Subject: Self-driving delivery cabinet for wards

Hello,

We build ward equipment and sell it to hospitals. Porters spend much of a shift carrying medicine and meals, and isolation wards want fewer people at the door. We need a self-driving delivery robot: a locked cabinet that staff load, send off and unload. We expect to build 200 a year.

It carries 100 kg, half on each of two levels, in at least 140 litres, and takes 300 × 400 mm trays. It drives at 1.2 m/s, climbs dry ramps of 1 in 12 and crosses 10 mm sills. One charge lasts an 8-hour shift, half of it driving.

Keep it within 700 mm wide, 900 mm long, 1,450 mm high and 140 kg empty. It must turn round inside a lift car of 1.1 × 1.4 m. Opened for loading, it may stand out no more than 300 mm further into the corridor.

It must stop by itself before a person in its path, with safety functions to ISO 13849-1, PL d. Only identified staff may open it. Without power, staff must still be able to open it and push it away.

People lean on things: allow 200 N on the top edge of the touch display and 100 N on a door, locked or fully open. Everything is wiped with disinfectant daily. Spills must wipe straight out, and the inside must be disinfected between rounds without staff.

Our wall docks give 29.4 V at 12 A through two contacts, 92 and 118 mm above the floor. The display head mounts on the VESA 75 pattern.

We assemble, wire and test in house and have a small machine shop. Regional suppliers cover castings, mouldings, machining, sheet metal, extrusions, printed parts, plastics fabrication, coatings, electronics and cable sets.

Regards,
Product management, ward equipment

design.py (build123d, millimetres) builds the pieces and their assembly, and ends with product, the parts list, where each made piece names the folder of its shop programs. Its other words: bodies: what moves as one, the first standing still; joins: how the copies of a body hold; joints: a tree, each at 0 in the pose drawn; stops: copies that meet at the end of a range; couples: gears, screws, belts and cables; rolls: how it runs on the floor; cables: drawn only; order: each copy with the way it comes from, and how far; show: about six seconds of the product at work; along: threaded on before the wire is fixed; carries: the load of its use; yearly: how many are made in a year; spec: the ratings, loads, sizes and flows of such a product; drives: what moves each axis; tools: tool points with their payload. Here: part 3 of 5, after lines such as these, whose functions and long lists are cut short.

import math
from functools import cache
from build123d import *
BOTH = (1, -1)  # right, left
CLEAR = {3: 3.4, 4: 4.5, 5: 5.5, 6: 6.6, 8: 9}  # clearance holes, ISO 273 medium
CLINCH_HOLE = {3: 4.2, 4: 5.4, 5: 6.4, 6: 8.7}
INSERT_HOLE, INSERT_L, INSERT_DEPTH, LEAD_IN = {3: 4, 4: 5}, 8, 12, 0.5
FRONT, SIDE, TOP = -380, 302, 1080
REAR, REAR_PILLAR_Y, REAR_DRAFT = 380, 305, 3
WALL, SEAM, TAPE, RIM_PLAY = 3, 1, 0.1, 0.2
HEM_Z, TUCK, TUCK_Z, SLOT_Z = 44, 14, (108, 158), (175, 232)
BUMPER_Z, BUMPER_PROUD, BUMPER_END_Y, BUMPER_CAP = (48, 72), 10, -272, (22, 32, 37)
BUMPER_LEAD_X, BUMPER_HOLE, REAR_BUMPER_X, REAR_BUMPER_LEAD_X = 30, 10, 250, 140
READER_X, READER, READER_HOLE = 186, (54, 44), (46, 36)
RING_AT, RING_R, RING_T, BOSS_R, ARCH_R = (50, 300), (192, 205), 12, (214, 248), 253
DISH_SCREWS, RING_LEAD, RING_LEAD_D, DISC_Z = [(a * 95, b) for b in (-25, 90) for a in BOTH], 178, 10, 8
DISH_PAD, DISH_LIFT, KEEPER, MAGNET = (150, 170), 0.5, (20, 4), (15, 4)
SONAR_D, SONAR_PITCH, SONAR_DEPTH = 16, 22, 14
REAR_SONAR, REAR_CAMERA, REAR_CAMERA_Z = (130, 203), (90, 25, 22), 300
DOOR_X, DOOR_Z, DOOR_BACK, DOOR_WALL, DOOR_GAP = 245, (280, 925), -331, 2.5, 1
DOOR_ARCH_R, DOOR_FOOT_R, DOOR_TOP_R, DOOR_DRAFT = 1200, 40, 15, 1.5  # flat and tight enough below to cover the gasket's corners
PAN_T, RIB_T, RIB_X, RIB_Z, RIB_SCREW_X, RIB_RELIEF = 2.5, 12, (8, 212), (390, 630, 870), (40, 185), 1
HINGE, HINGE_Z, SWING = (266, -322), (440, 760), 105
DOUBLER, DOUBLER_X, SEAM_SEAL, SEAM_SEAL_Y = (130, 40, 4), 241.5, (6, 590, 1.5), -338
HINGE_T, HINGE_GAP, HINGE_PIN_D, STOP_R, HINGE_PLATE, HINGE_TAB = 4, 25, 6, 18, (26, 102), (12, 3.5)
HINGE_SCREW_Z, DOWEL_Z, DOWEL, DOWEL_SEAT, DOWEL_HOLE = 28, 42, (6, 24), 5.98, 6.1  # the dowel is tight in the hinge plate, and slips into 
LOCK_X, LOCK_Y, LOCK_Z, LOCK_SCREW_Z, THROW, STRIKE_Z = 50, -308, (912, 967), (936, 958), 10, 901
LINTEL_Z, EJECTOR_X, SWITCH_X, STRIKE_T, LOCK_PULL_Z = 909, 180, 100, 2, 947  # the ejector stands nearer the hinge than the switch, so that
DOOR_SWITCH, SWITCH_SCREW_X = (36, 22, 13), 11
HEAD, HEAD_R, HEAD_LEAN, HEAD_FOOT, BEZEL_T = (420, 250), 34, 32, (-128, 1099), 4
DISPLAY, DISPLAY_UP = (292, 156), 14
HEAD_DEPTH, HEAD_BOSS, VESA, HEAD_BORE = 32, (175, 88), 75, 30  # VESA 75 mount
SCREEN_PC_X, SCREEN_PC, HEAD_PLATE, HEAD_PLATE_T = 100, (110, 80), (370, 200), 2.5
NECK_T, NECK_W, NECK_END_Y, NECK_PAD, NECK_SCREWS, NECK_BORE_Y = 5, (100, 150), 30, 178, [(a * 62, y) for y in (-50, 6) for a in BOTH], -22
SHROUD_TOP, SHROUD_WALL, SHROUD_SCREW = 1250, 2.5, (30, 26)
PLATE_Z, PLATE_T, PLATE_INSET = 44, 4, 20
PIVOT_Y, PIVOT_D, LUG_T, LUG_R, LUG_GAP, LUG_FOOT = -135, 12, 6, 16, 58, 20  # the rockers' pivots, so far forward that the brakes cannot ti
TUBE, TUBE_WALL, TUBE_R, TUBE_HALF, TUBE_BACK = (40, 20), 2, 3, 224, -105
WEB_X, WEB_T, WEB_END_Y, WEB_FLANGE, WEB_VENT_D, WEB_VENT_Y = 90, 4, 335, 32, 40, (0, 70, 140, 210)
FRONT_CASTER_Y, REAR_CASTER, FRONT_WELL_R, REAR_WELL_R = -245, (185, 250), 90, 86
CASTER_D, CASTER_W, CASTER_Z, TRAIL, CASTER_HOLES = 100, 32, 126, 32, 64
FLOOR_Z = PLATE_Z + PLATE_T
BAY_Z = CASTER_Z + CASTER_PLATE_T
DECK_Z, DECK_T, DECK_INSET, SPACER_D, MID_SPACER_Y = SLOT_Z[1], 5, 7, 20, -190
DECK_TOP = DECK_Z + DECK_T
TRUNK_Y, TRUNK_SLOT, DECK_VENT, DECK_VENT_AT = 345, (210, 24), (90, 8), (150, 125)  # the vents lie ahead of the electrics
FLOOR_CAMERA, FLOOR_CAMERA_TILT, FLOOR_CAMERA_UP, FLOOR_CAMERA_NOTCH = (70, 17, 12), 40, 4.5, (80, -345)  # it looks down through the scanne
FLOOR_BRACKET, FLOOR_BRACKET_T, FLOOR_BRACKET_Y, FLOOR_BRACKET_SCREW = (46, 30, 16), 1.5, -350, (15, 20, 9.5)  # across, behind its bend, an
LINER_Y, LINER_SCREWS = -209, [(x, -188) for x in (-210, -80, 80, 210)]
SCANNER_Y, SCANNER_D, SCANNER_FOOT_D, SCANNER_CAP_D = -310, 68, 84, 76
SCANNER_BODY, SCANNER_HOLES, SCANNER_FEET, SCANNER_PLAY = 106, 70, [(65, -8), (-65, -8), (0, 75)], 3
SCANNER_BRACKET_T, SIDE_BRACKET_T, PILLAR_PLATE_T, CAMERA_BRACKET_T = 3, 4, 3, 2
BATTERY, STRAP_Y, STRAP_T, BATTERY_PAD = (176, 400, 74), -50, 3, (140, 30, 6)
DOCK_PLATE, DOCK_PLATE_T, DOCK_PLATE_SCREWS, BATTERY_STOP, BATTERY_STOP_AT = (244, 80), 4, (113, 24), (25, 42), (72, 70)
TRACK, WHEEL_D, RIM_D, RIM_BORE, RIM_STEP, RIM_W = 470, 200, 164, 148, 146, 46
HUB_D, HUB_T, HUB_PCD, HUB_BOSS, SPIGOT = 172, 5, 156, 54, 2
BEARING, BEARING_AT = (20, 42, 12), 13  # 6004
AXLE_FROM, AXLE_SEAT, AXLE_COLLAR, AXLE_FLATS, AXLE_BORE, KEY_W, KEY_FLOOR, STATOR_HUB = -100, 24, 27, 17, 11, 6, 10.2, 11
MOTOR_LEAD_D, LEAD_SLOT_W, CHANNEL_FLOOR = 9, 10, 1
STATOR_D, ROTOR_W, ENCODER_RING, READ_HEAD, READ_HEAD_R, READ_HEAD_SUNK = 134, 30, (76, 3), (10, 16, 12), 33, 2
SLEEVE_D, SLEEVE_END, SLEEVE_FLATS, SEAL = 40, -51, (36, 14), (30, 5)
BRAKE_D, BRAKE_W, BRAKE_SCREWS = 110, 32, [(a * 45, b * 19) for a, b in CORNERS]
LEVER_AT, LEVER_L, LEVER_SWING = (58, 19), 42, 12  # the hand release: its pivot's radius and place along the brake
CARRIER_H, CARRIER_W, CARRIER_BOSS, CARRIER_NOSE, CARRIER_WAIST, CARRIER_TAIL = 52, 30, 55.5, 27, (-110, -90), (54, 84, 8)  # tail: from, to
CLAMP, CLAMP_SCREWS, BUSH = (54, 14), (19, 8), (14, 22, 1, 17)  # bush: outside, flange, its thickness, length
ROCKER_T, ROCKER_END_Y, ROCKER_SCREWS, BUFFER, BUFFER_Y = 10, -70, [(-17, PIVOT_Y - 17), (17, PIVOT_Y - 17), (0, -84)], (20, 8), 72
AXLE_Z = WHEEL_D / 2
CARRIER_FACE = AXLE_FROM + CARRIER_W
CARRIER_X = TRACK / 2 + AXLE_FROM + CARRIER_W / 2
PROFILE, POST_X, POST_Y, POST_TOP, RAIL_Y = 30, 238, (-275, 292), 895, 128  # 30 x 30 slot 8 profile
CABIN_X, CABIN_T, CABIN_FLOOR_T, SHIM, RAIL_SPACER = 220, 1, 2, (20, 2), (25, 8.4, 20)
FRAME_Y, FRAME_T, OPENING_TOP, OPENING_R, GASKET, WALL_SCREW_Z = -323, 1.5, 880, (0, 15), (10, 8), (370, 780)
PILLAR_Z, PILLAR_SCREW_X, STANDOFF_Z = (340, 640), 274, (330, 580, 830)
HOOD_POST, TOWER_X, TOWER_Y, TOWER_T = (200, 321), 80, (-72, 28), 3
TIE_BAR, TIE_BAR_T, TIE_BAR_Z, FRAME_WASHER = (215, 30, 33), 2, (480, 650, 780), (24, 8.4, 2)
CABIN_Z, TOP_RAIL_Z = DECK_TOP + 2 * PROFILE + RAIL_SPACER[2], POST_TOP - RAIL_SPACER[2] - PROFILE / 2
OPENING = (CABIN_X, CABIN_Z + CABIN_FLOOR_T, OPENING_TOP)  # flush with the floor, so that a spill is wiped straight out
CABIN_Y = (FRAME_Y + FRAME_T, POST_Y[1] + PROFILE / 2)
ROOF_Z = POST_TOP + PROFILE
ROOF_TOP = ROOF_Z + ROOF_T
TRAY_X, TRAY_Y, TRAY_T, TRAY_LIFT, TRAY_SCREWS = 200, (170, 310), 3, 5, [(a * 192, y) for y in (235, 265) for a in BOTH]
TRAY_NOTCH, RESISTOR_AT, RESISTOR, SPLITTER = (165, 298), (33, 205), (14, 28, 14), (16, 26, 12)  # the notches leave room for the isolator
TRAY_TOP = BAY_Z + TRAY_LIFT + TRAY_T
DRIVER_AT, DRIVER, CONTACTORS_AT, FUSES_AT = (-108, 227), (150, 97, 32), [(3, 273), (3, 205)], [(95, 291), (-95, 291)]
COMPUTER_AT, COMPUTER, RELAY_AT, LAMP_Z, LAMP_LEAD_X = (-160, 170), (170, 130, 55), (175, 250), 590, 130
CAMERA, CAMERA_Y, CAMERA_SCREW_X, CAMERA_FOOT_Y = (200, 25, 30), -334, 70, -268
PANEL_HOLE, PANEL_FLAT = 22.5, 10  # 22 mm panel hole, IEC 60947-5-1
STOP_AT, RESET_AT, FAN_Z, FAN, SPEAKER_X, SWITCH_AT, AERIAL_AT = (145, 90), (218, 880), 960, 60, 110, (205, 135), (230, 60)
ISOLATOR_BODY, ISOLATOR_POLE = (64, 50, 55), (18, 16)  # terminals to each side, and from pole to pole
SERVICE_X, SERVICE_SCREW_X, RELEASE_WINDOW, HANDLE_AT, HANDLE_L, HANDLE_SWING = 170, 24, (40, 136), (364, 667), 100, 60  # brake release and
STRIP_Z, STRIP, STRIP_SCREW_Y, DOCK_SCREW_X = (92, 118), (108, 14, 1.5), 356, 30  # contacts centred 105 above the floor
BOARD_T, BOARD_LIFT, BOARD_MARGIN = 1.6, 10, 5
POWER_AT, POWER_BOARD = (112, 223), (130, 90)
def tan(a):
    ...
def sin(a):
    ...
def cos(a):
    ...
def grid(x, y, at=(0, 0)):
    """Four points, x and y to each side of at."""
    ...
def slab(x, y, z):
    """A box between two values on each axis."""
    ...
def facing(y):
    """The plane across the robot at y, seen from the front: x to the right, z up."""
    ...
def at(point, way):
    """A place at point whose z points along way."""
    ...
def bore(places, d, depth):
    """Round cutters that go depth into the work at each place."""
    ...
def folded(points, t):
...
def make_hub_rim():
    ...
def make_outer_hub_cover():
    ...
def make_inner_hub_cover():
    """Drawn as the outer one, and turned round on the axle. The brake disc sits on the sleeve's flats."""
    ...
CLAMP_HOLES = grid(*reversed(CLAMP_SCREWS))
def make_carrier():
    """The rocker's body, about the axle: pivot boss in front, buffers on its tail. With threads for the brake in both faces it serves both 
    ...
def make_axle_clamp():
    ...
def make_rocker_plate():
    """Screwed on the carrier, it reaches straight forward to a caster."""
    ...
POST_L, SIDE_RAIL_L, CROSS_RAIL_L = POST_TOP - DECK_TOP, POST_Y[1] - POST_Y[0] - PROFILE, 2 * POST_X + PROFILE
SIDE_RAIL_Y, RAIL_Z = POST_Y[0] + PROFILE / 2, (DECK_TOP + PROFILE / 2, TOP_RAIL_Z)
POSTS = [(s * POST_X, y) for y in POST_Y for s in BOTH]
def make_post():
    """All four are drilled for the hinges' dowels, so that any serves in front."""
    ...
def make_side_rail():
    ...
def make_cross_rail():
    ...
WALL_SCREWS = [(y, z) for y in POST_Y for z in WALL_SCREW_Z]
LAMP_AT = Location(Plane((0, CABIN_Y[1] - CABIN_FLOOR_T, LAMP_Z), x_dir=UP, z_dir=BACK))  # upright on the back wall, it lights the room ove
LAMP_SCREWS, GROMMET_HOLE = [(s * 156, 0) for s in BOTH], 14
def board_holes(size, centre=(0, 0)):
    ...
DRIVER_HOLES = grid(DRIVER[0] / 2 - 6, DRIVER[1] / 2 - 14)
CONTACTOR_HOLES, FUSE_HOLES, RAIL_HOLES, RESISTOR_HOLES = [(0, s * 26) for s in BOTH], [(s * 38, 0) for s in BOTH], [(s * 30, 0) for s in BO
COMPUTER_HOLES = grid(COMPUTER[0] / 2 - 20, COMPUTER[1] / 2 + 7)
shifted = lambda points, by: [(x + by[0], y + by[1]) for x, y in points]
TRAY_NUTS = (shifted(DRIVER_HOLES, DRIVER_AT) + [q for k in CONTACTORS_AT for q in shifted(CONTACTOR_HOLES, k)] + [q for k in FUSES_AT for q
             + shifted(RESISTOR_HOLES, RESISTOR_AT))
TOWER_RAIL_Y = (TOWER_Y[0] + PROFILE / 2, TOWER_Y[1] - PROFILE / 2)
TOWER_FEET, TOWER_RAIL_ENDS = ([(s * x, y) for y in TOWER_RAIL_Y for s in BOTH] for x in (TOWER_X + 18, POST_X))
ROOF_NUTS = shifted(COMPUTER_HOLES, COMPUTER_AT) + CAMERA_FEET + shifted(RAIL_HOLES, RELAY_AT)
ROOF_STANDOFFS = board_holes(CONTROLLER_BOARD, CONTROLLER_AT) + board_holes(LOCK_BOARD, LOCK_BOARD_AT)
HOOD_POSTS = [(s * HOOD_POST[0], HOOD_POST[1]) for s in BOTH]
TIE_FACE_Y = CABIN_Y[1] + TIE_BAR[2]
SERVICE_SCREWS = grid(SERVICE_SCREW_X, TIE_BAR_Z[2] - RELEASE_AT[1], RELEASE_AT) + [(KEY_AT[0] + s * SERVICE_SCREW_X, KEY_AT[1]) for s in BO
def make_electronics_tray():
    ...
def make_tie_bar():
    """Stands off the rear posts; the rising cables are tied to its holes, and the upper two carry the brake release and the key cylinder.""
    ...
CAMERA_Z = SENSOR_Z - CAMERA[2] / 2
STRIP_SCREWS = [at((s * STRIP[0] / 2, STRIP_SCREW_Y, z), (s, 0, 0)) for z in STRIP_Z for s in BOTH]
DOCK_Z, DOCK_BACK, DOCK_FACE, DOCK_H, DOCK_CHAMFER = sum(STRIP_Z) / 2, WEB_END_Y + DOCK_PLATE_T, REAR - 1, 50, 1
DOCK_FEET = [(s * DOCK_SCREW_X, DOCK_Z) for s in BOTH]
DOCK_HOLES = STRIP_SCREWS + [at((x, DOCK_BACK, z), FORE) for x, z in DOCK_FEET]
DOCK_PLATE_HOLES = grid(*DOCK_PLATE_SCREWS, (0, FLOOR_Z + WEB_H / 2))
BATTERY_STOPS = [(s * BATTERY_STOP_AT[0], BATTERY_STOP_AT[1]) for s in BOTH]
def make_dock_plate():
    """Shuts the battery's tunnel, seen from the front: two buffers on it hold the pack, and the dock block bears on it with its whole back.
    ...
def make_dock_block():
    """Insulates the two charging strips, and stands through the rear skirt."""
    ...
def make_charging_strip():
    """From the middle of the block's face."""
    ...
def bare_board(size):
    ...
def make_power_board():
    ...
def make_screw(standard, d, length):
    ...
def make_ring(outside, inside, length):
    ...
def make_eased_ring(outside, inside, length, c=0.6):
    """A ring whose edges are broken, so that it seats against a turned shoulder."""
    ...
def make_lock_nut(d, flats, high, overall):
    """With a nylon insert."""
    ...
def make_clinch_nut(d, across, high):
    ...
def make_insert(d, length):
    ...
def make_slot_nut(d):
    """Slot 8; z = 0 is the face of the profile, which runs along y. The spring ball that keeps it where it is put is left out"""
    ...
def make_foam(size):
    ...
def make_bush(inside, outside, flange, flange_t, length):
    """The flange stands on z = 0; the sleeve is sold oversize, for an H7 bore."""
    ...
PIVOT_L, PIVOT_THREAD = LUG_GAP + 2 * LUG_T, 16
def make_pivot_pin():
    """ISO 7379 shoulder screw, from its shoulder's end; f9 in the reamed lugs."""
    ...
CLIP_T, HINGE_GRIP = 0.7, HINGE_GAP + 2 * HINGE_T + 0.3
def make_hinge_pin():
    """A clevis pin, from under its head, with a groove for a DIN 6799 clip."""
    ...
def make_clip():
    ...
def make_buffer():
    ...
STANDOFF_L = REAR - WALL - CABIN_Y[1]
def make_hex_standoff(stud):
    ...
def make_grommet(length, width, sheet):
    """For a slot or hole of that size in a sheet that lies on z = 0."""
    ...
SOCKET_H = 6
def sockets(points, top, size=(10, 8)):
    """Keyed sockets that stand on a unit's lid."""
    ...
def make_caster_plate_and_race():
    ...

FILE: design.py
def make_caster_fork():
    top, crown, leg, axle = CASTER_Z - 9.05, CASTER_Z - 18, CASTER_W / 2 + 1, CASTER_D / 2
    with BuildPart() as p:
        with BuildSketch(Plane.YZ) as s:
            Polygon((-22, crown + 3), (26, crown + 3), (TRAIL + 12, axle - 11), (TRAIL - 10, axle - 11), (-22, crown - 12), align=None)
            fillet(s.vertices().group_by(Axis.Y)[0], 8)
        extrude(amount=leg + 3, both=True)
        add(slab((-leg, leg), (-60, 80), (0, crown)), mode=Mode.SUBTRACT)
        add(turned([(12.05, crown + 3), (26, crown + 3), (26, top), (12.05, top)]))
        with Locations((0, TRAIL, axle)):
            Cylinder(4, 2 * leg + 6, rotation=(0, 90, 0))
        with BuildSketch(Plane.YZ.offset(leg + 3), Plane.YZ.offset(-leg - 8)):
            with Locations((TRAIL, axle)):
                RegularPolygon(6.5, 6, major_radius=False)
        extrude(amount=5)
    return p.part


def make_caster_wheel():
    r, w = CASTER_D / 2, CASTER_W / 2
    with BuildPart() as p:
        add(turned([(4.04, -w - 0.9), (9, -w - 0.9), (9, 3 - w), (r - 12, 3 - w), (r - 10, -w), (r, -w), (r, w), (r - 10, w), (r - 12, w - 3), (9, w - 3), (9, w + 0.9), (4.04, w + 0.9)]))
        fillet(p.edges().filter_by(GeomType.CIRCLE).filter_by(lambda e: e.radius > r - 0.1), 5)
    return p.part

def make_tyre():
    r, w, seat = WHEEL_D / 2, RIM_W / 2, RIM_D / 2 + 0.03
    with BuildPart() as p:
        with BuildSketch(Plane.XZ) as s:
            with Locations((seat, 0)):
                Rectangle(r - seat, 2 * w, align=(Align.MIN, Align.CENTER))
            fillet(s.vertices().group_by(Axis.X)[-1], 6)
            with Locations((r, -7), (r, 7)):
                Rectangle(4, 2.5, mode=Mode.SUBTRACT)
        revolve(axis=Axis.Z)
    return p.part


STATOR_WEB, STATOR_KEY_END, TERMINAL_R = 7, -3, 42


def make_stator():
    """Hub, web, windings and laminations. An open channel in its inboard face leads from the axle's slot to the terminals, which are crimped once it is pressed on; a pocket locates the read head."""
    half = [(AXLE_SEAT / 2, STATOR_HUB - LEAD_IN), (AXLE_SEAT / 2 + LEAD_IN, STATOR_HUB), (20, STATOR_HUB), (20, STATOR_WEB), (TERMINAL_R, STATOR_WEB), (TERMINAL_R, 15), (45, 18), (60, 18), (63, 14), (STATOR_D / 2, 14)]
    with BuildPart() as p:
        add(turned([*half, *[(r, -z) for r, z in reversed(half)]]))
        add(slab((KEY_FLOOR + 0.2, AXLE_SEAT / 2 + 1), (0.02 - KEY_W / 2, KEY_W / 2 - 0.02), (-STATOR_HUB, STATOR_KEY_END)))
        add(slab((1 - TERMINAL_R, 0), (-LEAD_SLOT_W / 2, LEAD_SLOT_W / 2), (-STATOR_HUB, CHANNEL_FLOOR)), mode=Mode.SUBTRACT)
        with Locations((READ_HEAD_R, 0, STATOR_WEB - READ_HEAD_SUNK)):
            Box(READ_HEAD[0] + 0.1, READ_HEAD[1] + 0.1, READ_HEAD_SUNK, align=ON_FLOOR, mode=Mode.SUBTRACT)
        with PolarLocations(STATOR_D / 2, 27):
            Box(6, 2.5, 28, mode=Mode.SUBTRACT)
    return p.part


BOWDEN_D, BRAKE_PLUG = 5, (30, 53, 8)
LEVER_END = LEVER_AT[0] + LEVER_L


def make_brake():
    """Coil housing, armature and cover plate, round the room of the disc; on top, the fork of the release lever and the post that its Bowden cable bears on."""
    r, disc, (x, y, z), (pivot, along) = BRAKE_D / 2, SLEEVE_END - CARRIER_FACE + 2, BRAKE_PLUG, LEVER_AT
    with BuildPart() as p:
        add(turned([(22, 0), (r, 0), (r, BRAKE_W), (22, BRAKE_W), (22, disc + 6), (43, disc + 6), (43, disc), (22, disc)]))
        add(bore([Pos(u, v, BRAKE_W) for u, v in BRAKE_SCREWS], CLEAR[4], BRAKE_W), mode=Mode.SUBTRACT)
        add(slab((x - 6, x + 6), (y - 12, y), (z - 5, z + 5)))
        add(slab((-8, 8), (r - 2, LEVER_END + 8), (0, 4)))
        add(bore([Pos(0, LEVER_END, 4)], BOWDEN_D + 0.5, 4), mode=Mode.SUBTRACT)
        add([slab(side, (r - 2, pivot + 5), (along - 5, along + 5)) for side in ((-9, -6.1), (6.1, 9))])
        with Locations((0, pivot, along)):
            Cylinder(1.5, 18, rotation=(0, 90, 0))
    return p.part


def make_brake_lever():
    """About its pivot. Pulled inboard, it lifts the armature; the brake's springs bring it back."""
    with BuildPart() as p:
        with BuildSketch(Plane.YZ):
            with Locations(((LEVER_L + 5) / 2, 0)):
                SlotCenterToCenter(LEVER_L + 5, 5.6)
            Circle(1.55, mode=Mode.SUBTRACT)
        extrude(amount=6, both=True)
    return p.part


RELEASE_BODY, HANDLE_HEEL, PULL_X = (36, 150, 34), 10, 7


def make_release_housing():
    """A twin-cable lever with a detent at both ends and a switch; z = 0 lies on the tie bars, and the handle lies in its trough."""
    wide, high, deep = RELEASE_BODY
    pivot = (0, HANDLE_AT[1] - RELEASE_AT[1], HANDLE_AT[0] - TIE_FACE_Y)
    with BuildPart() as p:
        add(flanged_box(RELEASE_BODY, (2 * SERVICE_SCREW_X + 12, high), grid(SERVICE_SCREW_X, TIE_BAR_Z[2] - RELEASE_AT[1])))
        add(slab((-12.2, 12.2), (pivot[1] - 16, high / 2 - 4), (3, deep)), mode=Mode.SUBTRACT)
        add(bore([at((s * PULL_X, -high / 2, pivot[2] - HANDLE_HEEL), FORE) for s in BOTH], BOWDEN_D + 0.5, 12), mode=Mode.SUBTRACT)
        with Locations(pivot):
            Cylinder(3, wide, rotation=(0, 90, 0))
    return p.part


def make_release_handle():
    """About its pivot, y up. Pulled out and down, its heel draws both cables."""
    with BuildPart() as p:
        with BuildSketch(Plane.YZ) as s:
            Polygon((-6, 6), (-6, -HANDLE_HEEL - 4), (6, -HANDLE_HEEL - 4), (8, -2), (HANDLE_L, 2), (HANDLE_L, 10), (8, 8), align=None)
            fillet(s.vertices(), 2)
            Circle(3.05, mode=Mode.SUBTRACT)
        extrude(amount=12, both=True)
    return p.part


KEY_BODY = (30, 28, 33)


def make_key_cylinder():
    """A key turns a drum that draws two Bowden cables; z = 0 lies on the tie bar, and the cylinder stands through the rear cover."""
    with BuildPart() as p:
        add(flanged_box(KEY_BODY, (2 * SERVICE_SCREW_X + 12, KEY_BODY[1]), [(s * SERVICE_SCREW_X, 0) for s in BOTH]))
        Cylinder(9.5, REAR + 1 - TIE_FACE_Y, align=ON_FLOOR)
        chamfer(p.edges().group_by(Axis.Z)[-1], 1)
        with Locations((0, 0, REAR + 1 - TIE_FACE_Y)):
            Box(2.5, 9, 20, mode=Mode.SUBTRACT)
    return p.part


def make_battery_stop():
    """A rubber buffer with a threaded steel bush in its foot; the pack squeezes it by 2."""
    with BuildPart() as p:
        Cylinder(BATTERY_STOP[0] / 2, BATTERY_STOP[1], align=ON_FLOOR)
        add(bore([at((0, 0, 0), DOWN)], 6, 10), mode=Mode.SUBTRACT)
    return p.part


def make_brake_disc():
    with BuildPart() as p:
        Cylinder(42, 5.8, align=ON_FLOOR)
        with BuildSketch():
            Circle(SLEEVE_D / 2 + 0.03)
            Rectangle(60, SLEEVE_FLATS[0] + 0.06, mode=Mode.INTERSECT)
        extrude(amount=6, mode=Mode.SUBTRACT)
    return p.part


BATTERY_Y = TUBE_BACK + BATTERY[1] / 2
BATTERY_PLUGS = dict(plus=(28, 58), minus=(-56, 58), feed=(50, 58), data=(-10, 58))


def make_battery():
    with BuildPart() as p:
        Box(*BATTERY, align=ON_FLOOR)
        fillet(p.edges(), 3)
        add([slab((x - 6, x + 6), (BATTERY[1] / 2, BATTERY[1] / 2 + SOCKET_H), (z - 5, z + 5)) for x, z in BATTERY_PLUGS.values()])
    return p.part


DRIVER_PLUGS = dict(plus=(52, -22), minus=(52, 22), motor1=(20, -42), brake1=(0, -42), motor2=(-25, -42), brake2=(-45, -42), can=(20, 40), safe=(-10, 40), logic=(45, 40))


def flanged_box(size, flange, holes):
    """A housing on a 3 mm mounting plate."""
    with BuildPart() as p:
        with BuildSketch():
            RectangleRounded(*flange, 3)
            with Locations(holes):
                Circle(CLEAR[4] / 2, mode=Mode.SUBTRACT)
        extrude(amount=3)
        with BuildSketch():
            RectangleRounded(*size[:2], 2)
        extrude(amount=size[2])
    return p.part


def make_motor_driver():
    with BuildPart() as p:
        add(flanged_box((DRIVER[0] - 24, *DRIVER[1:]), DRIVER[:2], DRIVER_HOLES))
        with Locations((-10, 0, DRIVER[2])):
            with GridLocations(8, 0, 11, 1):
                Box(4, 56, 8, mode=Mode.SUBTRACT)
        add(sockets(DRIVER_PLUGS.values(), DRIVER[2]))
    return p.part


SPLITTER_SET = 6  # of its middle behind the socket


def make_encoder_splitter():
    """Plugged on a motor socket of the driver. The motor's cable goes in on top; the encoder's second channel comes out at the back, and never enters the driver."""
    with BuildPart() as p:
        with BuildSketch():
            with Locations((0, SPLITTER_SET)):
                RectangleRounded(*SPLITTER[:2], 2)
        extrude(amount=SPLITTER[2])
        add(sockets([(0, 0)], 0), mode=Mode.SUBTRACT)
    return p.part


RESISTOR_PLUGS = dict(a=(0, -9), b=(0, 9))


def make_precharge_resistor():
    with BuildPart() as p:
        add(flanged_box(RESISTOR, (RESISTOR[0], 50), RESISTOR_HOLES))
        add(sockets(RESISTOR_PLUGS.values(), RESISTOR[2], (6, 6)))
    return p.part


CONTACTOR_H, CONTACTOR_PLUGS = 46, dict(a=(-10, 0), b=(10, 0), coil=(0, 12))


def make_contactor():
    with BuildPart() as p:
        add(flanged_box((20, 20, 10), (22, 62), CONTACTOR_HOLES))
        Cylinder(20, CONTACTOR_H, align=ON_FLOOR)
        add(sockets(CONTACTOR_PLUGS.values(), CONTACTOR_H, (9, 8)))
    return p.part


FUSE_H, FUSE_PLUGS = 20, dict(a=(-24, 0), b=(24, 0))


def make_fuse_holder():
    with BuildPart() as p:
        add(flanged_box((62, 22, FUSE_H), (88, 22), FUSE_HOLES))
        add(sockets(FUSE_PLUGS.values(), FUSE_H))
    return p.part


COMPUTER_PLUGS = dict(camera=(70, -55), code=(10, -55), card=(30, -55), head=(50, -55), aerial1=(-20, -55), aerial2=(-70, -55),
                      supply=(70, 55), scanner=(50, 55), speaker1=(30, 55), speaker2=(10, 55), dock=(-15, 55), floor=(-40, 55), controller=(76, 25))


def make_computer():
    with BuildPart() as p:
        add(flanged_box(COMPUTER, (COMPUTER[0], COMPUTER[1] + 28), COMPUTER_HOLES))
        with Locations((-8, 0, COMPUTER[2])):
            with GridLocations(10, 0, 14, 1):
                Box(5, 90, 20, mode=Mode.SUBTRACT)
        add(sockets(COMPUTER_PLUGS.values(), COMPUTER[2], (12, 8)))
    return p.part


DIN_RAIL = [(-17.5, 7), (-13, 7), (-13, 0.5), (13, 0.5), (13, 7), (17.5, 7)]  # top-hat rail 35 x 7.5, EN 60715
RELAY_W, RELAY_H = 45, 72
RELAY_PLUGS = dict(supply=(-16, 38), bumper1=(-5, 38), bumper2=(5, 38), release=(16, 38), scanner=(-16, 24), drives=(-5, 24), reset=(16, 24), encoder1=(-16, 7), encoder2=(-16, -7),
                   coil1=(-16, -24), coil2=(-5, -24), lamp=(16, -24), status=(-16, -38), stop2=(5, -38), stop1=(16, -38))


def make_din_rail():
    with BuildPart() as p:
        extrude(Plane.YZ * folded(DIN_RAIL, 1), 40, both=True)
        add(bore([Pos(x, y, 1) for x, y in RAIL_HOLES], CLEAR[4], 1), mode=Mode.SUBTRACT)
    return p.part


def make_safety_relay():
    """Two catches in its foot snap under the lips of the rail."""
    x = (-RELAY_W / 2, RELAY_W / 2)
    with BuildPart() as p:
        add(slab(x, (-45, 45), (4, RELAY_H)))
        add([slab(x, (-17.5, 17.5), (6.5, 7.5)), slab(x, (-17, 17), (0, 7))], mode=Mode.SUBTRACT)
        add([slab(x, y, (0, 26)) for y in ((-21, -19), (19, 21))] + [slab(x, y, (7, 26)) for y in ((-17.5, -16.5), (16.5, 17.5))], mode=Mode.SUBTRACT)
        add(sockets(RELAY_PLUGS.values(), RELAY_H, (8, 8)))
    return p.part


SCANNER_Z = FLOOR_Z + STANDOFF_L + SCANNER_BRACKET_T
SCANNER_H, SCANNER_PLUG_Z, SCANNER_PLUGS = SLOT_Z[0] - WALL - SCANNER_Z - SCANNER_PLAY, 26, dict(supply=26, safe=0, data=-26)


def make_scanner():
    r, foot, cap, top = SCANNER_D / 2, SCANNER_FOOT_D / 2, SCANNER_CAP_D / 2, DECK_Z - SCANNER_Z - SCANNER_PLAY
    sill = SLOT_Z[0] - SCANNER_Z + 4
    with BuildPart() as p:
        with BuildSketch():
            RectangleRounded(SCANNER_BODY, SCANNER_BODY, 14)
        extrude(amount=SCANNER_H)
        add(turned([(0, SCANNER_H), (foot, SCANNER_H), (foot, sill), (r + 1, sill + 4), (r - 1, top - 8), (cap, top - 6), (cap, top), (0, top)]))
        add([slab((x - 7, x + 7), (SCANNER_BODY / 2, SCANNER_BODY / 2 + SOCKET_H), (SCANNER_PLUG_Z - 7, SCANNER_PLUG_Z + 7)) for x in SCANNER_PLUGS.values()])
        add(bore([at((x, y, 0), DOWN) for x, y in grid(SCANNER_HOLES / 2, SCANNER_HOLES / 2)], 5, 10), mode=Mode.SUBTRACT)
    return p.part


def make_bumper():
    """A rubber switch edge with a cap on each end."""
    low, high = BUMPER_Z
    with BuildPart() as p:
        extrude(Pos(0, 0, low) * front_plan(-BUMPER_PROUD, BUMPER_END_Y), high - low, dir=UP)
        fillet([e for e in p.edges() if e.center().Y < BUMPER_END_Y - 1 and abs((e @ 0).Z - (e @ 1).Z) < 1], 8)
        for s in BOTH:
            add(on_flank(s, BUMPER_END_Y - 8, (low + high) / 2, TUCK + 5) * end_cap())
        add(front_skirt_body(-TAPE), mode=Mode.SUBTRACT)
    return p.part


def end_cap():
    with BuildPart() as p:
        Box(*BUMPER_CAP, align=ON_FLOOR)
        fillet(p.edges().filter_by(Axis.X).group_by(Axis.Z)[-1], BUMPER_CAP[1] / 2 - 1)
        fillet([e for f in p.faces().filter_by(Plane.YZ) for e in f.edges() if e.center().Z > 1], 5)
    return p.part


def make_rear_bumper():
    """The same switch edge, straight; z = 0 lies on the rear skirt."""
    with BuildPart() as p:
        Box(2 * REAR_BUMPER_X, BUMPER_Z[1] - BUMPER_Z[0], TUCK + BUMPER_PROUD, align=ON_FLOOR)
        fillet(p.edges().group_by(Axis.Z)[-1], 8)
    return p.part


def make_dock_camera():
    """Its flange lies on the cover, whose show face is z = 0."""
    wide, high, deep = REAR_CAMERA
    with BuildPart() as p:
        with BuildSketch():
            RectangleRounded(wide + 10, high + 10, 6)
        extrude(amount=2)
        with BuildSketch():
            RectangleRounded(wide, high, 4)
        extrude(amount=-deep)
        add(bore([Pos(x, 0, 2) for x in (-28, 0, 28)], 12, 1), mode=Mode.SUBTRACT)
    return p.part


def make_sonar():
    """Sender and receiver stand through the cover, whose show face is z = 0."""
    with BuildPart() as p:
        add(slab((-22, 22), (-10, 10), (-SONAR_DEPTH - WALL, -WALL - 0.35)))
        with Locations([(s * SONAR_PITCH / 2, 0, 0.5) for s in BOTH]):
            Cylinder(SONAR_D / 2 - 0.03, 5, align=HANGING)
        chamfer(p.edges().group_by(Axis.Z)[-1], 1)
    return p.part


def make_depth_camera():
    with BuildPart() as p:
        Box(*CAMERA, align=ON_FLOOR)
        fillet(p.edges().filter_by(Axis.Y), 8)
        with Locations([at((x, -CAMERA[1] / 2, CAMERA[2] / 2), FORE) for x in (-85, -30, 30, 85)]):
            Cylinder(7, 3, mode=Mode.SUBTRACT)
        add(bore([at((s * CAMERA_SCREW_X, 0, 0), DOWN) for s in BOTH], 3, 8), mode=Mode.SUBTRACT)
    return p.part


def make_floor_camera():
    with BuildPart() as p:
        with BuildSketch():
            RectangleRounded(*FLOOR_CAMERA[:2], 2)
        extrude(amount=FLOOR_CAMERA[2])
        add(bore([Pos(x, 0, FLOOR_CAMERA[2]) for x in (-20, 0, 20)], 7, 0.5), mode=Mode.SUBTRACT)
        add(bore([at((x, y, 0), DOWN) for x, y in FLOOR_CAMERA_HOLES], 3, 6), mode=Mode.SUBTRACT)
    return p.part


READER_DEPTH = 22


def reader_body():
    with BuildPart() as p:
        with BuildSketch():
            RectangleRounded(*READER, 5)
        extrude(amount=2)
        chamfer(p.edges().group_by(Axis.Z)[-1], 0.8)
        Box(READER_HOLE[0] - 8, READER_HOLE[1] - 8, READER_DEPTH, align=HANGING)
    return p.part


def make_code_reader():
    with BuildPart() as p:
        add(reader_body())
        with BuildSketch(Plane.XY.offset(2)):
            with Locations((-11.5, 7), (11.5, 7)):
                RectangleRounded(21, 15, 3)
            with Locations((0, -11)):
                SlotOverall(42, 5)
        extrude(amount=-1, mode=Mode.SUBTRACT)
    return p.part


def make_card_reader():
    with BuildPart() as p:
        add(reader_body())
        with BuildSketch(Plane.XY.offset(2)):
            Circle(8)
            with Locations(grid(21, 16)):
                Circle(1.8)
        extrude(amount=-1.5, mode=Mode.SUBTRACT)
    return p.part


DISPLAY_T = 7


def make_display():
    with BuildPart() as p:
        Box(DISPLAY[0] + 18, DISPLAY[1] + 22, DISPLAY_T, align=HANGING)
        with BuildSketch():
            RectangleRounded(DISPLAY[0] - 0.6, DISPLAY[1] - 0.6, DISPLAY_R)
        extrude(amount=BEZEL_T - 0.3)
    return p.part


def make_screen_computer():
    with BuildPart() as p:
        add(bare_board(SCREEN_PC))
        add([slab((-20, 25), (-22, 22), (BOARD_T, 9)), slab((-SCREEN_PC[0] / 2, -40), (-7, 7), (BOARD_T, 9)), slab((40, 48), (-15, 15), (BOARD_T, 4))])
    return p.part


def make_light_strip():
    r = RING_R[0] - 0.05
    with BuildPart() as p:
        add(make_ring(2 * r, 2 * r - 4, 7))
        add(slab((RING_LEAD - 5, r - 1), (-6, 6), (0, 5)))
    return p.part


def make_lock_body():
    """z = 0 is its underside, y = 0 the axis of the bolt. The key's Bowden cable goes into its back."""
    back = CABIN_Y[0] - LOCK_Y
    with BuildPart() as p:
        add(slab((-14, 14), (back, -back), (0, LOCK_Z[1] - LOCK_Z[0])))
        add(slab((-5.05, 5.05), (-4.05, 4.05), (0, THROW + 10)), mode=Mode.SUBTRACT)
        add(bore([at((0, back, z - LOCK_Z[0]), FORE) for z in LOCK_SCREW_Z], 3, 8) + bore([at((0, -back, LOCK_PULL_Z - LOCK_Z[0]), BACK)], 4.5, 6), mode=Mode.SUBTRACT)
    return p.part


def make_lock_bolt():
    """Its bevel ends 2 above the strike, so that a shutting door lifts it; drawn in, it clears the strike by 4.5."""
    tip = STRIKE_Z - 3.5 - LOCK_Z[0]
    with BuildPart() as p:
        with BuildSketch(Plane.YZ):
            Polygon((4, 10), (-4, 10), (-4, tip + 7.5), (3.5, tip), (4, tip), align=None)
        extrude(amount=5, both=True)
    return p.part


SWITCH_HOLES = [(s * SWITCH_SCREW_X, 0) for s in BOTH]


def make_door_switch():
    """The switch and its magnet have the same case, whose sensing face z = 0 lies on the sheet."""
    with BuildPart() as p:
        with BuildSketch():
            RectangleRounded(*DOOR_SWITCH[:2], 2)
        extrude(amount=-DOOR_SWITCH[2])
        add(bore([Pos(x, y) for x, y in SWITCH_HOLES], 3, 8), mode=Mode.SUBTRACT)
    return p.part


def make_ejector_body():
    """An M8 x 1 nose through the door frame, from its back face."""
    with BuildPart() as p:
        with BuildSketch():
            RegularPolygon(6, 6, major_radius=False)
        extrude(amount=-26)
        Cylinder(4, FRAME_T + 4.2, align=ON_FLOOR)
        add(bore([Pos(0, 0, FRAME_T + 4.2)], 5.06, 22), mode=Mode.SUBTRACT)
    return p.part


def make_ejector_pin():
    """Its spring pushes a freed door ajar; it is held pressed in, as the shut door holds it"""
    return turned([(0, FRAME_T - 17.8), (2.5, FRAME_T - 17.8), (2.5, CABIN_Y[0] - PAN_BACK - 0.5), (2, CABIN_Y[0] - PAN_BACK), (0, CABIN_Y[0] - PAN_BACK)])


LAMP_BASE, LAMP_WELL = 12, 4


def make_uv_lamp():
    with BuildPart() as p:
        Box(330, 44, LAMP_BASE, align=HANGING)
        with Locations((0, 0, -20)):
            Cylinder(10, 290, rotation=(0, 90, 0))
            with GridLocations(58, 0, 6, 1):
                Cylinder(14, 6, rotation=(0, 90, 0))
        add(bore([Pos(x, 0, 0) for x, _ in LAMP_SCREWS], CLEAR[4], LAMP_BASE) + bore([Pos(LAMP_LEAD_X, 0, 0)], GROMMET_HOLE + 6, LAMP_WELL), mode=Mode.SUBTRACT)
    return p.part


def panel_head(section):
    """A 22 mm panel device from the show face outward; its M22 bush, with a flat on top, reaches through the cover."""
    with BuildPart() as p:
        add(turned([(0, -WALL - 10), (11, -WALL - 10), (11, 0), *section]))
        add(slab((-11, 11), (PANEL_FLAT, 12), (-WALL - 10, 0)), mode=Mode.SUBTRACT)
    return p.part


def make_stop_button():
    return panel_head([(15, 0), (15, 6), (10, 8), (10, 12), (20, 12), (20, 17), (16, 21), (0, 22)])


def make_reset_button():
    return panel_head([(15, 0), (15, 6), (11.5, 6), (11.5, 5), (0, 5)])


def make_isolator_knob():
    with BuildPart() as p:
        add(panel_head([(17, 0), (17, TUCK), (13, TUCK + 2), (0, TUCK + 2)]))
        Box(8, 28, TUCK + 10, align=ON_FLOOR)
    return p.part


ISOLATOR_TERMINALS = [[(s * ISOLATOR_POLE[0], ISOLATOR_BODY[1] / 2, -WALL - ISOLATOR_BODY[2] / 2 + k * ISOLATOR_POLE[1]) for s in BOTH] for k in (-1, 0, 1)]


def make_isolator():
    """Three poles, one behind the other, each with two terminals on top; the knob's bush screws into its face."""
    wide, high, deep = ISOLATOR_BODY
    with BuildPart() as p:
        with BuildSketch(Plane.XY.offset(-WALL)):
            RectangleRounded(wide, high, 4)
        extrude(amount=-deep)
        add(bore([Pos(0, 0, -WALL)], 22, 12), mode=Mode.SUBTRACT)
        add([slab((x - 6, x + 6), (y, y + SOCKET_H), (z - 6, z + 6)) for pole in ISOLATOR_TERMINALS for x, y, z in pole])
    return p.part


def make_charge_socket():
    return panel_head([(16, 0), (16, TUCK), (13, TUCK), (13, TUCK + 6), (11, TUCK + 7), (0, TUCK + 7)])


PANEL_BLOCK = 34


def make_panel_block():
    """The contact block, which screws on the bush from behind the cover."""
    with BuildPart() as p:
        add(slab((-18, 18), (-16, 16), (-WALL - PANEL_BLOCK, -WALL)))
        add(bore([Pos(0, 0, -WALL)], 22, 12), mode=Mode.SUBTRACT)
    return p.part


FAN_T = 25


def make_fan():
    with BuildPart() as p:
        with BuildSketch():
            RectangleRounded(FAN, FAN, 4)
            Circle(FAN / 2 - 2, mode=Mode.SUBTRACT)
            Circle(13)
            with PolarLocations(20, 7):
                Rectangle(19, 5, rotation=20)
            with Locations(shifted(FAN_SCREWS, (0, -FAN_Z))):
                Circle(2, mode=Mode.SUBTRACT)
        extrude(amount=-FAN_T)
    return p.part


def make_speaker():
    return turned([(0, -6), (22, -1), (22, 0), (28, 0), (28, -4), (16, -12), (16, -20), (0, -20)])


def make_aerial():
    with BuildPart() as p:
        Box(22, 110, 2, align=HANGING)
    return p.part


def make_read_head():
    with BuildPart() as p:
        Box(*READ_HEAD, align=ON_FLOOR)
    return p.part


# ---------------------------------------------------------------- Where the copies lie

HUBS = [on_hub(s) for s in BOTH]
CARRIERS = [Pos(s * CARRIER_X, 0, AXLE_Z) for s in BOTH]
PIVOTS = [at((s * (CARRIER_X - PIVOT_L / 2), PIVOT_Y, AXLE_Z), (-s, 0, 0)) for s in BOTH]
LEVERS = [hub * Pos(0, LEVER_AT[0], CARRIER_FACE + LEVER_AT[1]) for hub in HUBS]
TURNED_ROUND = Rot(0, 180, 0)
BEARINGS = [hub * Pos(0, 0, z) for hub in HUBS for z in (BEARING_AT, -BEARING_END)]
SIDES = [on_side(s) for s in BOTH]
ARMS = [Pos(s * HINGE[0], HINGE[1], z) * Rot(0, 90 - 90 * s, 0) for s in BOTH for z in HINGE_Z]
HINGES = [Pos(s * HINGE[0], HINGE[1], z) for s in BOTH for z in HINGE_Z]
HINGE_PLATES = [Location(facing(POST_FRONT)) * Pos(s * POST_X, z + HINGE_LIFT) for s in BOTH for z in HINGE_Z]
HINGE_LEAVES = [Pos(0, 0, HINGE_LIFT + s * LEAF_Z) * arm for arm in ARMS for s in BOTH]
HINGE_PINS, STOP_PINS = ([Pos(s * (HINGE[0] + x), HINGE[1] + y, z + HINGE_LIFT + LEAF_Z + HINGE_T / 2) for s in BOTH for z in HINGE_Z] for x, y in LEAF_HOLES)
CLIP_DROP, STOP_CLIP_ANGLE = HINGE_GRIP + CLIP_T + 0.02, 30  # a stop pin's clip goes on from the side, past the hinge pin
PILLAR_BLOCKS = [Pos(s * PILLAR_SCREW_X, PILLAR_BLOCK_Y, z) * Rot(0, 90 - 90 * s, 0) for s in BOTH for z in PILLAR_Z]
HEAD_BOSSES = [HEAD_AT * Pos(x, y, RIM_PLAY - HEAD_BOSS_L) for x, y in grid(*HEAD_BOSS)]
HEAD_FLOOR = WALL - HEAD_DEPTH
STOP_BUTTONS = [Pos(x, y, TOP) for x, y in STOP_HOLES]
RESET_BUTTON = on_rear(*RESET_AT)
ISOLATOR, CHARGE_SOCKET = (on_rear(s * SWITCH_AT[0], SWITCH_AT[1], TUCK + WALL) for s in BOTH)
RELEASE, KEY_CYLINDER = (on_rear(*point, REAR - TIE_FACE_Y) for point in (RELEASE_AT, KEY_AT))
HANDLE, DOCK_CAMERA = on_rear(SERVICE_X, HANDLE_AT[1], REAR - HANDLE_AT[0]), on_rear(0, REAR_CAMERA_Z)
EJECTORS = [at((s * EJECTOR_X, CABIN_Y[0], LINTEL_Z), FORE) for s in BOTH]
DOOR_SWITCHES = [Location(facing(CABIN_Y[0])) * Pos(s * SWITCH_X, LINTEL_Z) for s in BOTH]
DOOR_MAGNETS = [on_rear(s * SWITCH_X, LINTEL_Z, REAR - DOOR_BACK) for s in BOTH]  # in the doors, 9.5 from the switches; the stainless sheets between them are not magnetic
SPLITTERS = [Pos(*DRIVER_AT, TRAY_TOP + DRIVER[2]) * Pos(*DRIVER_PLUGS[name]) for name in ("motor1", "motor2")]
POWER_Z, ROOF_BOARD_Z, SCREEN_PC_Z = TRAY_TOP - TRAY_T + BOARD_LIFT, ROOF_Z + BOARD_LIFT, HEAD_FLOOR + 8
CROSS_RAILS = [(s * RAIL_Y, CABIN_Z - PROFILE / 2) for s in (-1, 1)] + [(y, POST_TOP + PROFILE / 2) for y in POST_Y + TOWER_RAIL_Y]


def on_post(point, way):
    return Location(Plane(point, x_dir=Vector(UP).cross(Vector(way)), z_dir=way))


def upright(points, z, way=UP):
    return [at((x, y, z), way) for x, y in points]


WALL_NUTS = [on_post((s * (POST_X - PROFILE / 2), y, z), (-s, 0, 0)) for s in BOTH for y, z in WALL_SCREWS]
SHIMS = [place * Rot(0, 0, 0 if place.position.X * place.position.Y > 0 else 180) for place in WALL_NUTS]
HINGE_NUTS = [place * Pos(0, s * HINGE_SCREW_Z) for place in HINGE_PLATES for s in BOTH]
PILLAR_NUTS = [on_post((s * POST_X, PILLAR_BLOCK_Y, z), BACK) for s in BOTH for z in PILLAR_Z]
STANDOFF_NUTS = [on_post((s * POST_X, CABIN_Y[1], z), BACK) for s in BOTH for z in STANDOFF_Z]
TIE_NUTS = [on_post((s * POST_X, CABIN_Y[1], z), BACK) for s in BOTH for z in TIE_BAR_Z]
POST_NUTS = WALL_NUTS + HINGE_NUTS + PILLAR_NUTS + STANDOFF_NUTS + TIE_NUTS
TOWER_RAIL_NUTS = [Pos(x, y, ROOF_Z) * Rot(0, 0, 90) for x, y in TOWER_FEET]
RAIL_SEATS = upright(TOWER_RAIL_ENDS, TOP_RAIL_Z + PROFILE / 2)
RAIL_WASHERS = [at((s * POST_X, y, z), way) for s in BOTH for y, way in ((POST_FRONT, FORE), (CABIN_Y[1], BACK)) for z in RAIL_Z]
BOLT_WASHERS = upright(SPACERS[:4], CABIN_Z)
SEAM_SEAL_AT = Location(Plane((DOOR_GAP / 2 + (DOOR_BACK - SEAM_SEAL_Y) * tan(DOOR_DRAFT), SEAM_SEAL_Y, sum(OPENING[1:]) / 2), x_dir=(sin(DOOR_DRAFT), -cos(DOOR_DRAFT), 0),
                              z_dir=(-cos(DOOR_DRAFT), -sin(DOOR_DRAFT), 0)))


def lifted(places, by):
    return [place * Pos(0, 0, by) for place in places]


CAP, BUTTON, SUNK = "ISO4762", "ISO7380", "ISO10642"
KEEPERS = [side * Pos(x, y, WALL) for side in SIDES for x, y in DISH_SCREWS]

SCREWS = {  # standard, diameter, length, places; machine screws are bought with a locking patch
    "Caster screw": (CAP, 6, 10, upright([q for c in CASTERS for q in grid(CASTER_HOLES / 2, CASTER_HOLES / 2, c)], CASTER_Z - 3, DOWN)),
    "Rocker screw": (CAP, 8, 25, [Pos(s * (CARRIER_X + x), y, CASTER_Z + ROCKER_T) for s in BOTH for x, y in ROCKER_SCREWS]),
    "Spacer screw": (BUTTON, 8, 20, upright(SPACERS, PLATE_Z, DOWN) + upright(SHORT_SPACERS[:2], CASTER_Z, DOWN)),
    "Deck screw": (BUTTON, 8, 20, upright(SPACERS[4:] + SHORT_SPACERS, DECK_TOP)),
    "Frame bolt": (CAP, 8, 100, lifted(BOLT_WASHERS, FRAME_WASHER[2])),
    "Rail screw": (BUTTON, 8, 50, lifted(RAIL_WASHERS, FRAME_WASHER[2])),
    "Roof screw": (BUTTON, 8, 50, upright(POSTS, ROOF_TOP)),
    "Tower rail screw": (BUTTON, 8, 60, upright(TOWER_RAIL_ENDS, ROOF_TOP)),
    "Tower screw": (BUTTON, 5, 12, upright(TOWER_FEET, ROOF_TOP + TOWER_T)),
    "Tie bar screw": (BUTTON, 5, 8, lifted(TIE_NUTS, TIE_BAR_T)),
    "Skirt screw": (BUTTON, 4, 12, upright(BLOCK_SCREWS, PLATE_Z, DOWN)),
    "Rear skirt screw": (BUTTON, 4, 8, [on_rear(x, z, TUCK) for x, z in SKIRT_SCREWS]),
    "Dock screw": (BUTTON, 4, 12, [at((x, WEB_END_Y, z), FORE) for x, z in DOCK_FEET]),
    "Strip screw": (BUTTON, 4, 8, lifted(STRIP_SCREWS, STRIP[2])),
    "Dock plate screw": (BUTTON, 5, 10, [at((x, DOCK_BACK, z), BACK) for x, z in DOCK_PLATE_HOLES]),
    "Battery stop screw": (BUTTON, 6, 12, [at((x, DOCK_BACK, z), BACK) for x, z in BATTERY_STOPS]),
    "Service screw": (BUTTON, 4, 8, [at((x, TIE_FACE_Y + 3, z), BACK) for x, z in SERVICE_SCREWS]),
    "Scanner screw": (BUTTON, 5, 10, upright(grid(SCANNER_HOLES / 2, SCANNER_HOLES / 2, (0, SCANNER_Y)), SCANNER_Z - SCANNER_BRACKET_T, DOWN)),
    "Scanner bracket screw": (BUTTON, 5, 10, upright(SCANNER_SCREWS, SCANNER_Z)),
    "Tray screw": (BUTTON, 5, 14, upright(TRAY_SCREWS, TRAY_TOP)),
    "Tray unit screw": (BUTTON, 4, 10, upright(TRAY_NUTS, TRAY_TOP + 3)),
    "Power board screw": (BUTTON, 3, 6, upright(board_holes(POWER_BOARD, POWER_AT), POWER_Z + BOARD_T)),
    "Liner screw": (BUTTON, 4, 8, upright(LINER_SCREWS, DECK_Z - WALL, DOWN)),
    "Floor bracket screw": (BUTTON, 4, 6, upright(FLOOR_BRACKET_FEET, DECK_TOP + FLOOR_BRACKET_T)),
    "Floor camera screw": (BUTTON, 3, 6, FLOOR_CAMERA_SCREWS),
    "Side bracket screw": (BUTTON, 5, 10, upright(SIDE_BRACKET_SCREWS, DECK_TOP + SIDE_BRACKET_T)),
    "Hub screw": (CAP, 4, 12, [hub * turn * Pos(x, y, HUB_FACE) for hub in HUBS for turn in (Location(), TURNED_ROUND) for x, y in HUB_HOLES]),
    "Brake screw": (CAP, 4, 40, [hub * Pos(x, y, CARRIER_FACE + BRAKE_W) for hub in HUBS for x, y in BRAKE_SCREWS]),
    "Clamp screw": (CAP, 6, 25, [place * Pos(x, y, AXLE_FLATS / 2 + CLAMP[1]) for place in CARRIERS for x, y in CLAMP_HOLES]),
    "Cabin screw": (BUTTON, 5, 10, lifted(WALL_NUTS, SHIM[1] + CABIN_T)),
    "Hinge screw": (BUTTON, 5, 12, lifted(HINGE_NUTS, HINGE_T)),
    "Pillar plate screw": (BUTTON, 5, 10, lifted(PILLAR_NUTS, PILLAR_PLATE_T)),
    "Pillar screw": (BUTTON, 4, 10, [at(place.position + Vector(0, PILLAR_PLATE_T, 0), BACK) for place in PILLAR_BLOCKS]),
    "Rear cover screw": (BUTTON, 5, 10, lifted(STANDOFF_NUTS, STANDOFF_L + WALL)),
    "Arm screw": (CAP, 4, 12, lifted([arm * place for arm in ARMS for place in ARM_SCREWS], PAN_T + DOUBLER[2])),
    "Pan screw": ("TAPPING", 4.2, 13, [at((s * x, PAN_BACK, z), BACK) for s in BOTH for x in RIB_SCREW_X for z in RIB_Z]),
    "Lock screw": (BUTTON, 3, 8, [at((s * LOCK_X, FRAME_Y, z), FORE) for s in BOTH for z in LOCK_SCREW_Z]),
    "Switch screw": (BUTTON, 3, 8, [place * Pos(x, y, FRAME_T) for place in DOOR_SWITCHES for x, y in SWITCH_HOLES]),
    "Magnet screw": (BUTTON, 3, 8, [place * Pos(x, y, PAN_T) for place in DOOR_MAGNETS for x, y in SWITCH_HOLES]),
    "Lamp screw": (BUTTON, 4, 16, [LAMP_AT * at((x, y, -LAMP_BASE), DOWN) for x, y in LAMP_SCREWS]),
    "Camera screw": (BUTTON, 3, 8, upright([(s * CAMERA_SCREW_X, CAMERA_Y) for s in BOTH], CAMERA_Z - CAMERA_BRACKET_T, DOWN)),
    "Roof unit screw": (BUTTON, 4, 8, [Pos(x, y, ROOF_TOP + t) for (x, y), t in zip(ROOF_NUTS, [3] * 4 + [CAMERA_BRACKET_T] * 2 + [1] * 2)]),
    "Roof board screw": (BUTTON, 3, 6, upright(ROOF_STANDOFFS, ROOF_BOARD_Z + BOARD_T)),
    "Hood screw": (BUTTON, 4, 10, upright(HOOD_POSTS, ROOF_Z, DOWN)),
    "Neck screw": (BUTTON, 6, 16, upright(NECK_SCREWS, TOP + NECK_T)),
    "Shroud screw": (BUTTON, 4, 8, lifted(SHROUD_SCREWS, SHROUD_WALL)),
    "VESA screw": (BUTTON, 4, 16, [HEAD_AT * at((x, y, -HEAD_DEPTH - NECK_T), DOWN) for x, y in grid(VESA / 2, VESA / 2)]),
    "Head screw": (BUTTON, 3, 10, [HEAD_AT * at((x, y, -HEAD_DEPTH), DOWN) for x, y in grid(*HEAD_BOSS)]),
    "Screen computer screw": (BUTTON, 3, 6, [HEAD_AT * Pos(x, y, SCREEN_PC_Z + BOARD_T) for x, y in SCREEN_PC_HOLES]),
    "Dish screw": (SUNK, 4, 16, lifted(KEEPERS, KEEPER[1])),
    "Fan screw": (BUTTON, 4, 12, [on_rear(x, z) for x, z in FAN_SCREWS]),
}
INSERTS = {
    "Skirt insert": upright(BLOCK_SCREWS, FLOOR_Z, DOWN),
    "Pillar insert": [at(place.position, BACK) for place in PILLAR_BLOCKS],
    "Dock insert": DOCK_HOLES,
    "Hood insert": upright(HOOD_POSTS, ROOF_TOP, DOWN),
}


def placed(piece, places):
    return [place * piece for place in places]


def screws(name):
    return placed(make_screw(*SCREWS[name][:3]), SCREWS[name][3])


if __name__ == "__main__":
    insert, clinch_nut, standoff, slot_nut = make_insert(4, INSERT_L), make_clinch_nut(4, 7.9, 2), make_ring(CLINCH_HOLE[3], 3, BOARD_LIFT), make_slot_nut(5)
    sonar, panel_block, cover_block, pin, clip, switch = make_sonar(), make_panel_block(), make_cover_block(), make_hinge_pin(), make_clip(), make_door_switch()
    assembly = Compound(children=[
        Pos(0, 0, PLATE_Z) * make_bottom_plate(),  # Bottom plate-1
        Pos(0, TUBE_BACK - TUBE[0] / 2, FLOOR_Z) * make_cross_tube(),  # Cross tube-1
        *placed(make_pivot_lug(), [Pos(s * (CARRIER_X + a * (LUG_GAP + LUG_T) / 2), PIVOT_Y, AXLE_Z) * Location(Plane.YZ) for s in BOTH for a in BOTH]),  # Pivot lug
        *placed(make_web(), [Pos(0, 0, FLOOR_Z + WEB_H / 2) * Rot(0, 90 - 90 * s, 0) for s in BOTH]),  # Web
        Pos(0, REAR_CASTER[1], CASTER_Z) * make_caster_plate(),  # Caster plate-1
        *placed(make_skirt_bracket(), [ISOLATOR, CHARGE_SOCKET]),  # Skirt bracket
        *placed(make_caster_plate_and_race(), [Pos(x, y) for x, y in CASTERS]),  # Caster race
        *placed(make_caster_fork(), [Pos(x, y) for x, y in CASTERS]),  # Caster fork
        *placed(make_caster_wheel(), [at((x, y + TRAIL, CASTER_D / 2), (1, 0, 0)) for x, y in CASTERS]),  # Caster wheel
        *placed(make_carrier(), CARRIERS),  # Carrier
        *placed(make_bush(PIVOT_D + 0.04, *BUSH), [place * at((s * CARRIER_BOSS / 2, PIVOT_Y, 0), (s, 0, 0)) for place in CARRIERS for s in BOTH]),  # Pivot bush
        *placed(make_pivot_pin(), [place * TURNED_ROUND for place in PIVOTS]),  # Pivot pin
        *placed(make_ring(20, 10.5, 2), PIVOTS),  # Pivot washer
        *placed(make_lock_nut(10, 16, 8.4, 11.4), lifted(PIVOTS, 2)),  # Pivot nut
        *placed(make_buffer(), [place * at((0, BUFFER_Y, z), way) for place in CARRIERS for z, way in ((-CARRIER_H / 2, DOWN), (CARRIER_TAIL[2], UP))]),  # Buffer
        *placed(make_rocker_plate(), [Pos(s * CARRIER_X, 0, CASTER_Z + ROCKER_T / 2) for s in BOTH]),  # Rocker plate
        *placed(make_axle_clamp(), lifted(CARRIERS, AXLE_FLATS / 2)),  # Axle clamp
        *placed(make_axle(), HUBS),  # Axle
        *placed(make_ring(AXLE_BORE + 0.4, MOTOR_LEAD_D - 0.2, 8), lifted(HUBS, AXLE_FROM)),  # Axle bung
        *placed(make_stator(), HUBS),  # Stator
        *placed(make_read_head(), [hub * Pos(READ_HEAD_R, 0, STATOR_WEB - READ_HEAD_SUNK) for hub in HUBS]),  # Encoder head
        *placed(make_brake(), lifted(HUBS, CARRIER_FACE)),  # Brake
        *placed(make_brake_disc(), lifted(HUBS, SLEEVE_END + 2.1)),  # Brake disc
        *placed(make_brake_lever(), LEVERS),  # Brake lever
        *placed(make_eased_ring(27, BEARING[0], BEARING[2]), BEARINGS),  # Bearing inner ring
        *placed(make_eased_ring(BEARING[1], 27.1, BEARING[2]), BEARINGS),  # Bearing outer ring
        *placed(make_eased_ring(SEAL[0] + 0.2, 2 * SHANK_R, SEAL[1], 0.4), lifted(HUBS, SLEEVE_END)),  # Lip seal
        *placed(make_hub_rim(), HUBS),  # Hub rim
        *placed(make_eased_ring(RIM_BORE - 0.06, STATOR_D + 1.2, ROTOR_W, 0.4), lifted(HUBS, -ROTOR_W / 2)),  # Rotor
        *placed(make_tyre(), HUBS),  # Tyre
        *placed(make_outer_hub_cover(), HUBS),  # Outer hub cover
        *placed(make_inner_hub_cover(), [hub * TURNED_ROUND for hub in HUBS]),  # Inner hub cover
        *placed(make_eased_ring(ENCODER_RING[0], HUB_BOSS + 0.06, ENCODER_RING[1]), lifted(HUBS, RIM_W / 2 - SPIGOT - ENCODER_RING[1])),  # Encoder ring
        Pos(0, BATTERY_Y, FLOOR_Z) * make_battery(),  # Battery-1
        Pos(0, STRAP_Y, CASTER_Z) * make_battery_strap(),  # Battery strap-1
        *placed(make_foam(BATTERY_PAD), [Pos(0, y, CASTER_Z - BATTERY_PAD[2]) for y in (STRAP_Y, REAR_CASTER[1])]),  # Battery pad
        *placed(make_ring(10, 5.3, TRAY_LIFT), upright(TRAY_SCREWS, BAY_Z)),  # Tray spacer
        Pos(0, 0, TRAY_TOP) * make_electronics_tray(),  # Electronics tray-1
        *placed(clinch_nut, upright(TRAY_NUTS, TRAY_TOP - TRAY_T, DOWN)),  # Tray nut
        *placed(standoff, upright(board_holes(POWER_BOARD, POWER_AT), TRAY_TOP - TRAY_T)),  # Tray standoff
        Pos(*DRIVER_AT, TRAY_TOP) * make_motor_driver(),  # Motor driver-1
        *placed(make_encoder_splitter(), SPLITTERS),  # Encoder splitter
        Pos(*RESISTOR_AT, TRAY_TOP) * make_precharge_resistor(),  # Precharge resistor-1
        *placed(make_contactor(), [Pos(x, y, TRAY_TOP) for x, y in CONTACTORS_AT]),  # Contactor
        Pos(*FUSES_AT[0], TRAY_TOP) * make_fuse_holder(),  # Main fuse-1
        Pos(*FUSES_AT[1], TRAY_TOP) * make_fuse_holder(),  # Branch fuse-1
        Pos(*POWER_AT, POWER_Z) * make_power_board(),  # Power board-1
        *placed(make_hex_standoff(6), upright(SCANNER_SCREWS, FLOOR_Z)),  # Scanner spacer
        Pos(0, SCANNER_Y, SCANNER_Z - SCANNER_BRACKET_T) * make_scanner_bracket(),  # Scanner bracket-1
        Pos(0, SCANNER_Y, SCANNER_Z) * make_scanner(),  # Laser scanner-1
        Location(facing(WEB_END_Y)) * make_dock_plate(),  # Dock plate-1
        *placed(make_battery_stop(), [at((x, WEB_END_Y, z), FORE) for x, z in BATTERY_STOPS]),  # Battery stop
        Location() * make_dock_block(),  # Dock block-1
        *placed(make_charging_strip(), [Pos(0, DOCK_FACE, z) for z in STRIP_Z]),  # Charging strip
        *placed(make_deck_spacer(), upright(SPACERS, FLOOR_Z)),  # Deck spacer
        *placed(make_short_spacer(), upright(SHORT_SPACERS, BAY_Z)),  # Short spacer
        Pos(0, 0, DECK_Z) * make_deck(),  # Deck-1
        Pos(0, TRUNK_Y, DECK_Z) * make_grommet(*TRUNK_SLOT, DECK_T),  # Deck grommet-1
        Location() * make_slot_liner(),  # Slot liner-1
        Location() * make_floor_camera_bracket(),  # Floor camera bracket-1
        FLOOR_CAMERA_AT * make_floor_camera(),  # Floor camera-1
        *placed(make_side_bracket(), lifted(SIDES, -WALL)),  # Side bracket
        *placed(make_post(), [Pos(x, y, DECK_TOP) for x, y in POSTS]),  # Post
        *placed(make_side_rail(), [Pos(s * POST_X, SIDE_RAIL_Y, z) * Rot(-90, 0, 0) for s in BOTH for z in RAIL_Z]),  # Side rail
        *placed(make_cross_rail(), [Location(Plane((-CROSS_RAIL_L / 2, y, z), x_dir=BACK, z_dir=(1, 0, 0))) for y, z in CROSS_RAILS]),  # Cross rail
        *placed(make_ring(*FRAME_WASHER), RAIL_WASHERS + BOLT_WASHERS),  # Frame washer
        *placed(make_ring(*RAIL_SPACER), RAIL_SEATS + upright(SPACERS[:4], DECK_TOP + PROFILE)),  # Rail spacer
        *placed(make_slot_nut(8), RAIL_SEATS),  # Side rail nut
        *placed(slot_nut, TOWER_RAIL_NUTS),  # Tower rail nut
        *placed(make_tie_bar(), [Pos(0, CABIN_Y[1], z) for z in TIE_BAR_Z]),  # Tie bar
        *placed(clinch_nut, [at((x, TIE_FACE_Y - TIE_BAR_T, z), FORE) for x, z in SERVICE_SCREWS]),  # Tie bar nut
        RELEASE * make_release_housing(),  # Release housing-1
        HANDLE * make_release_handle(),  # Release handle-1
        KEY_CYLINDER * make_key_cylinder(),  # Key cylinder-1
        *placed(slot_nut, POST_NUTS),  # Post nut
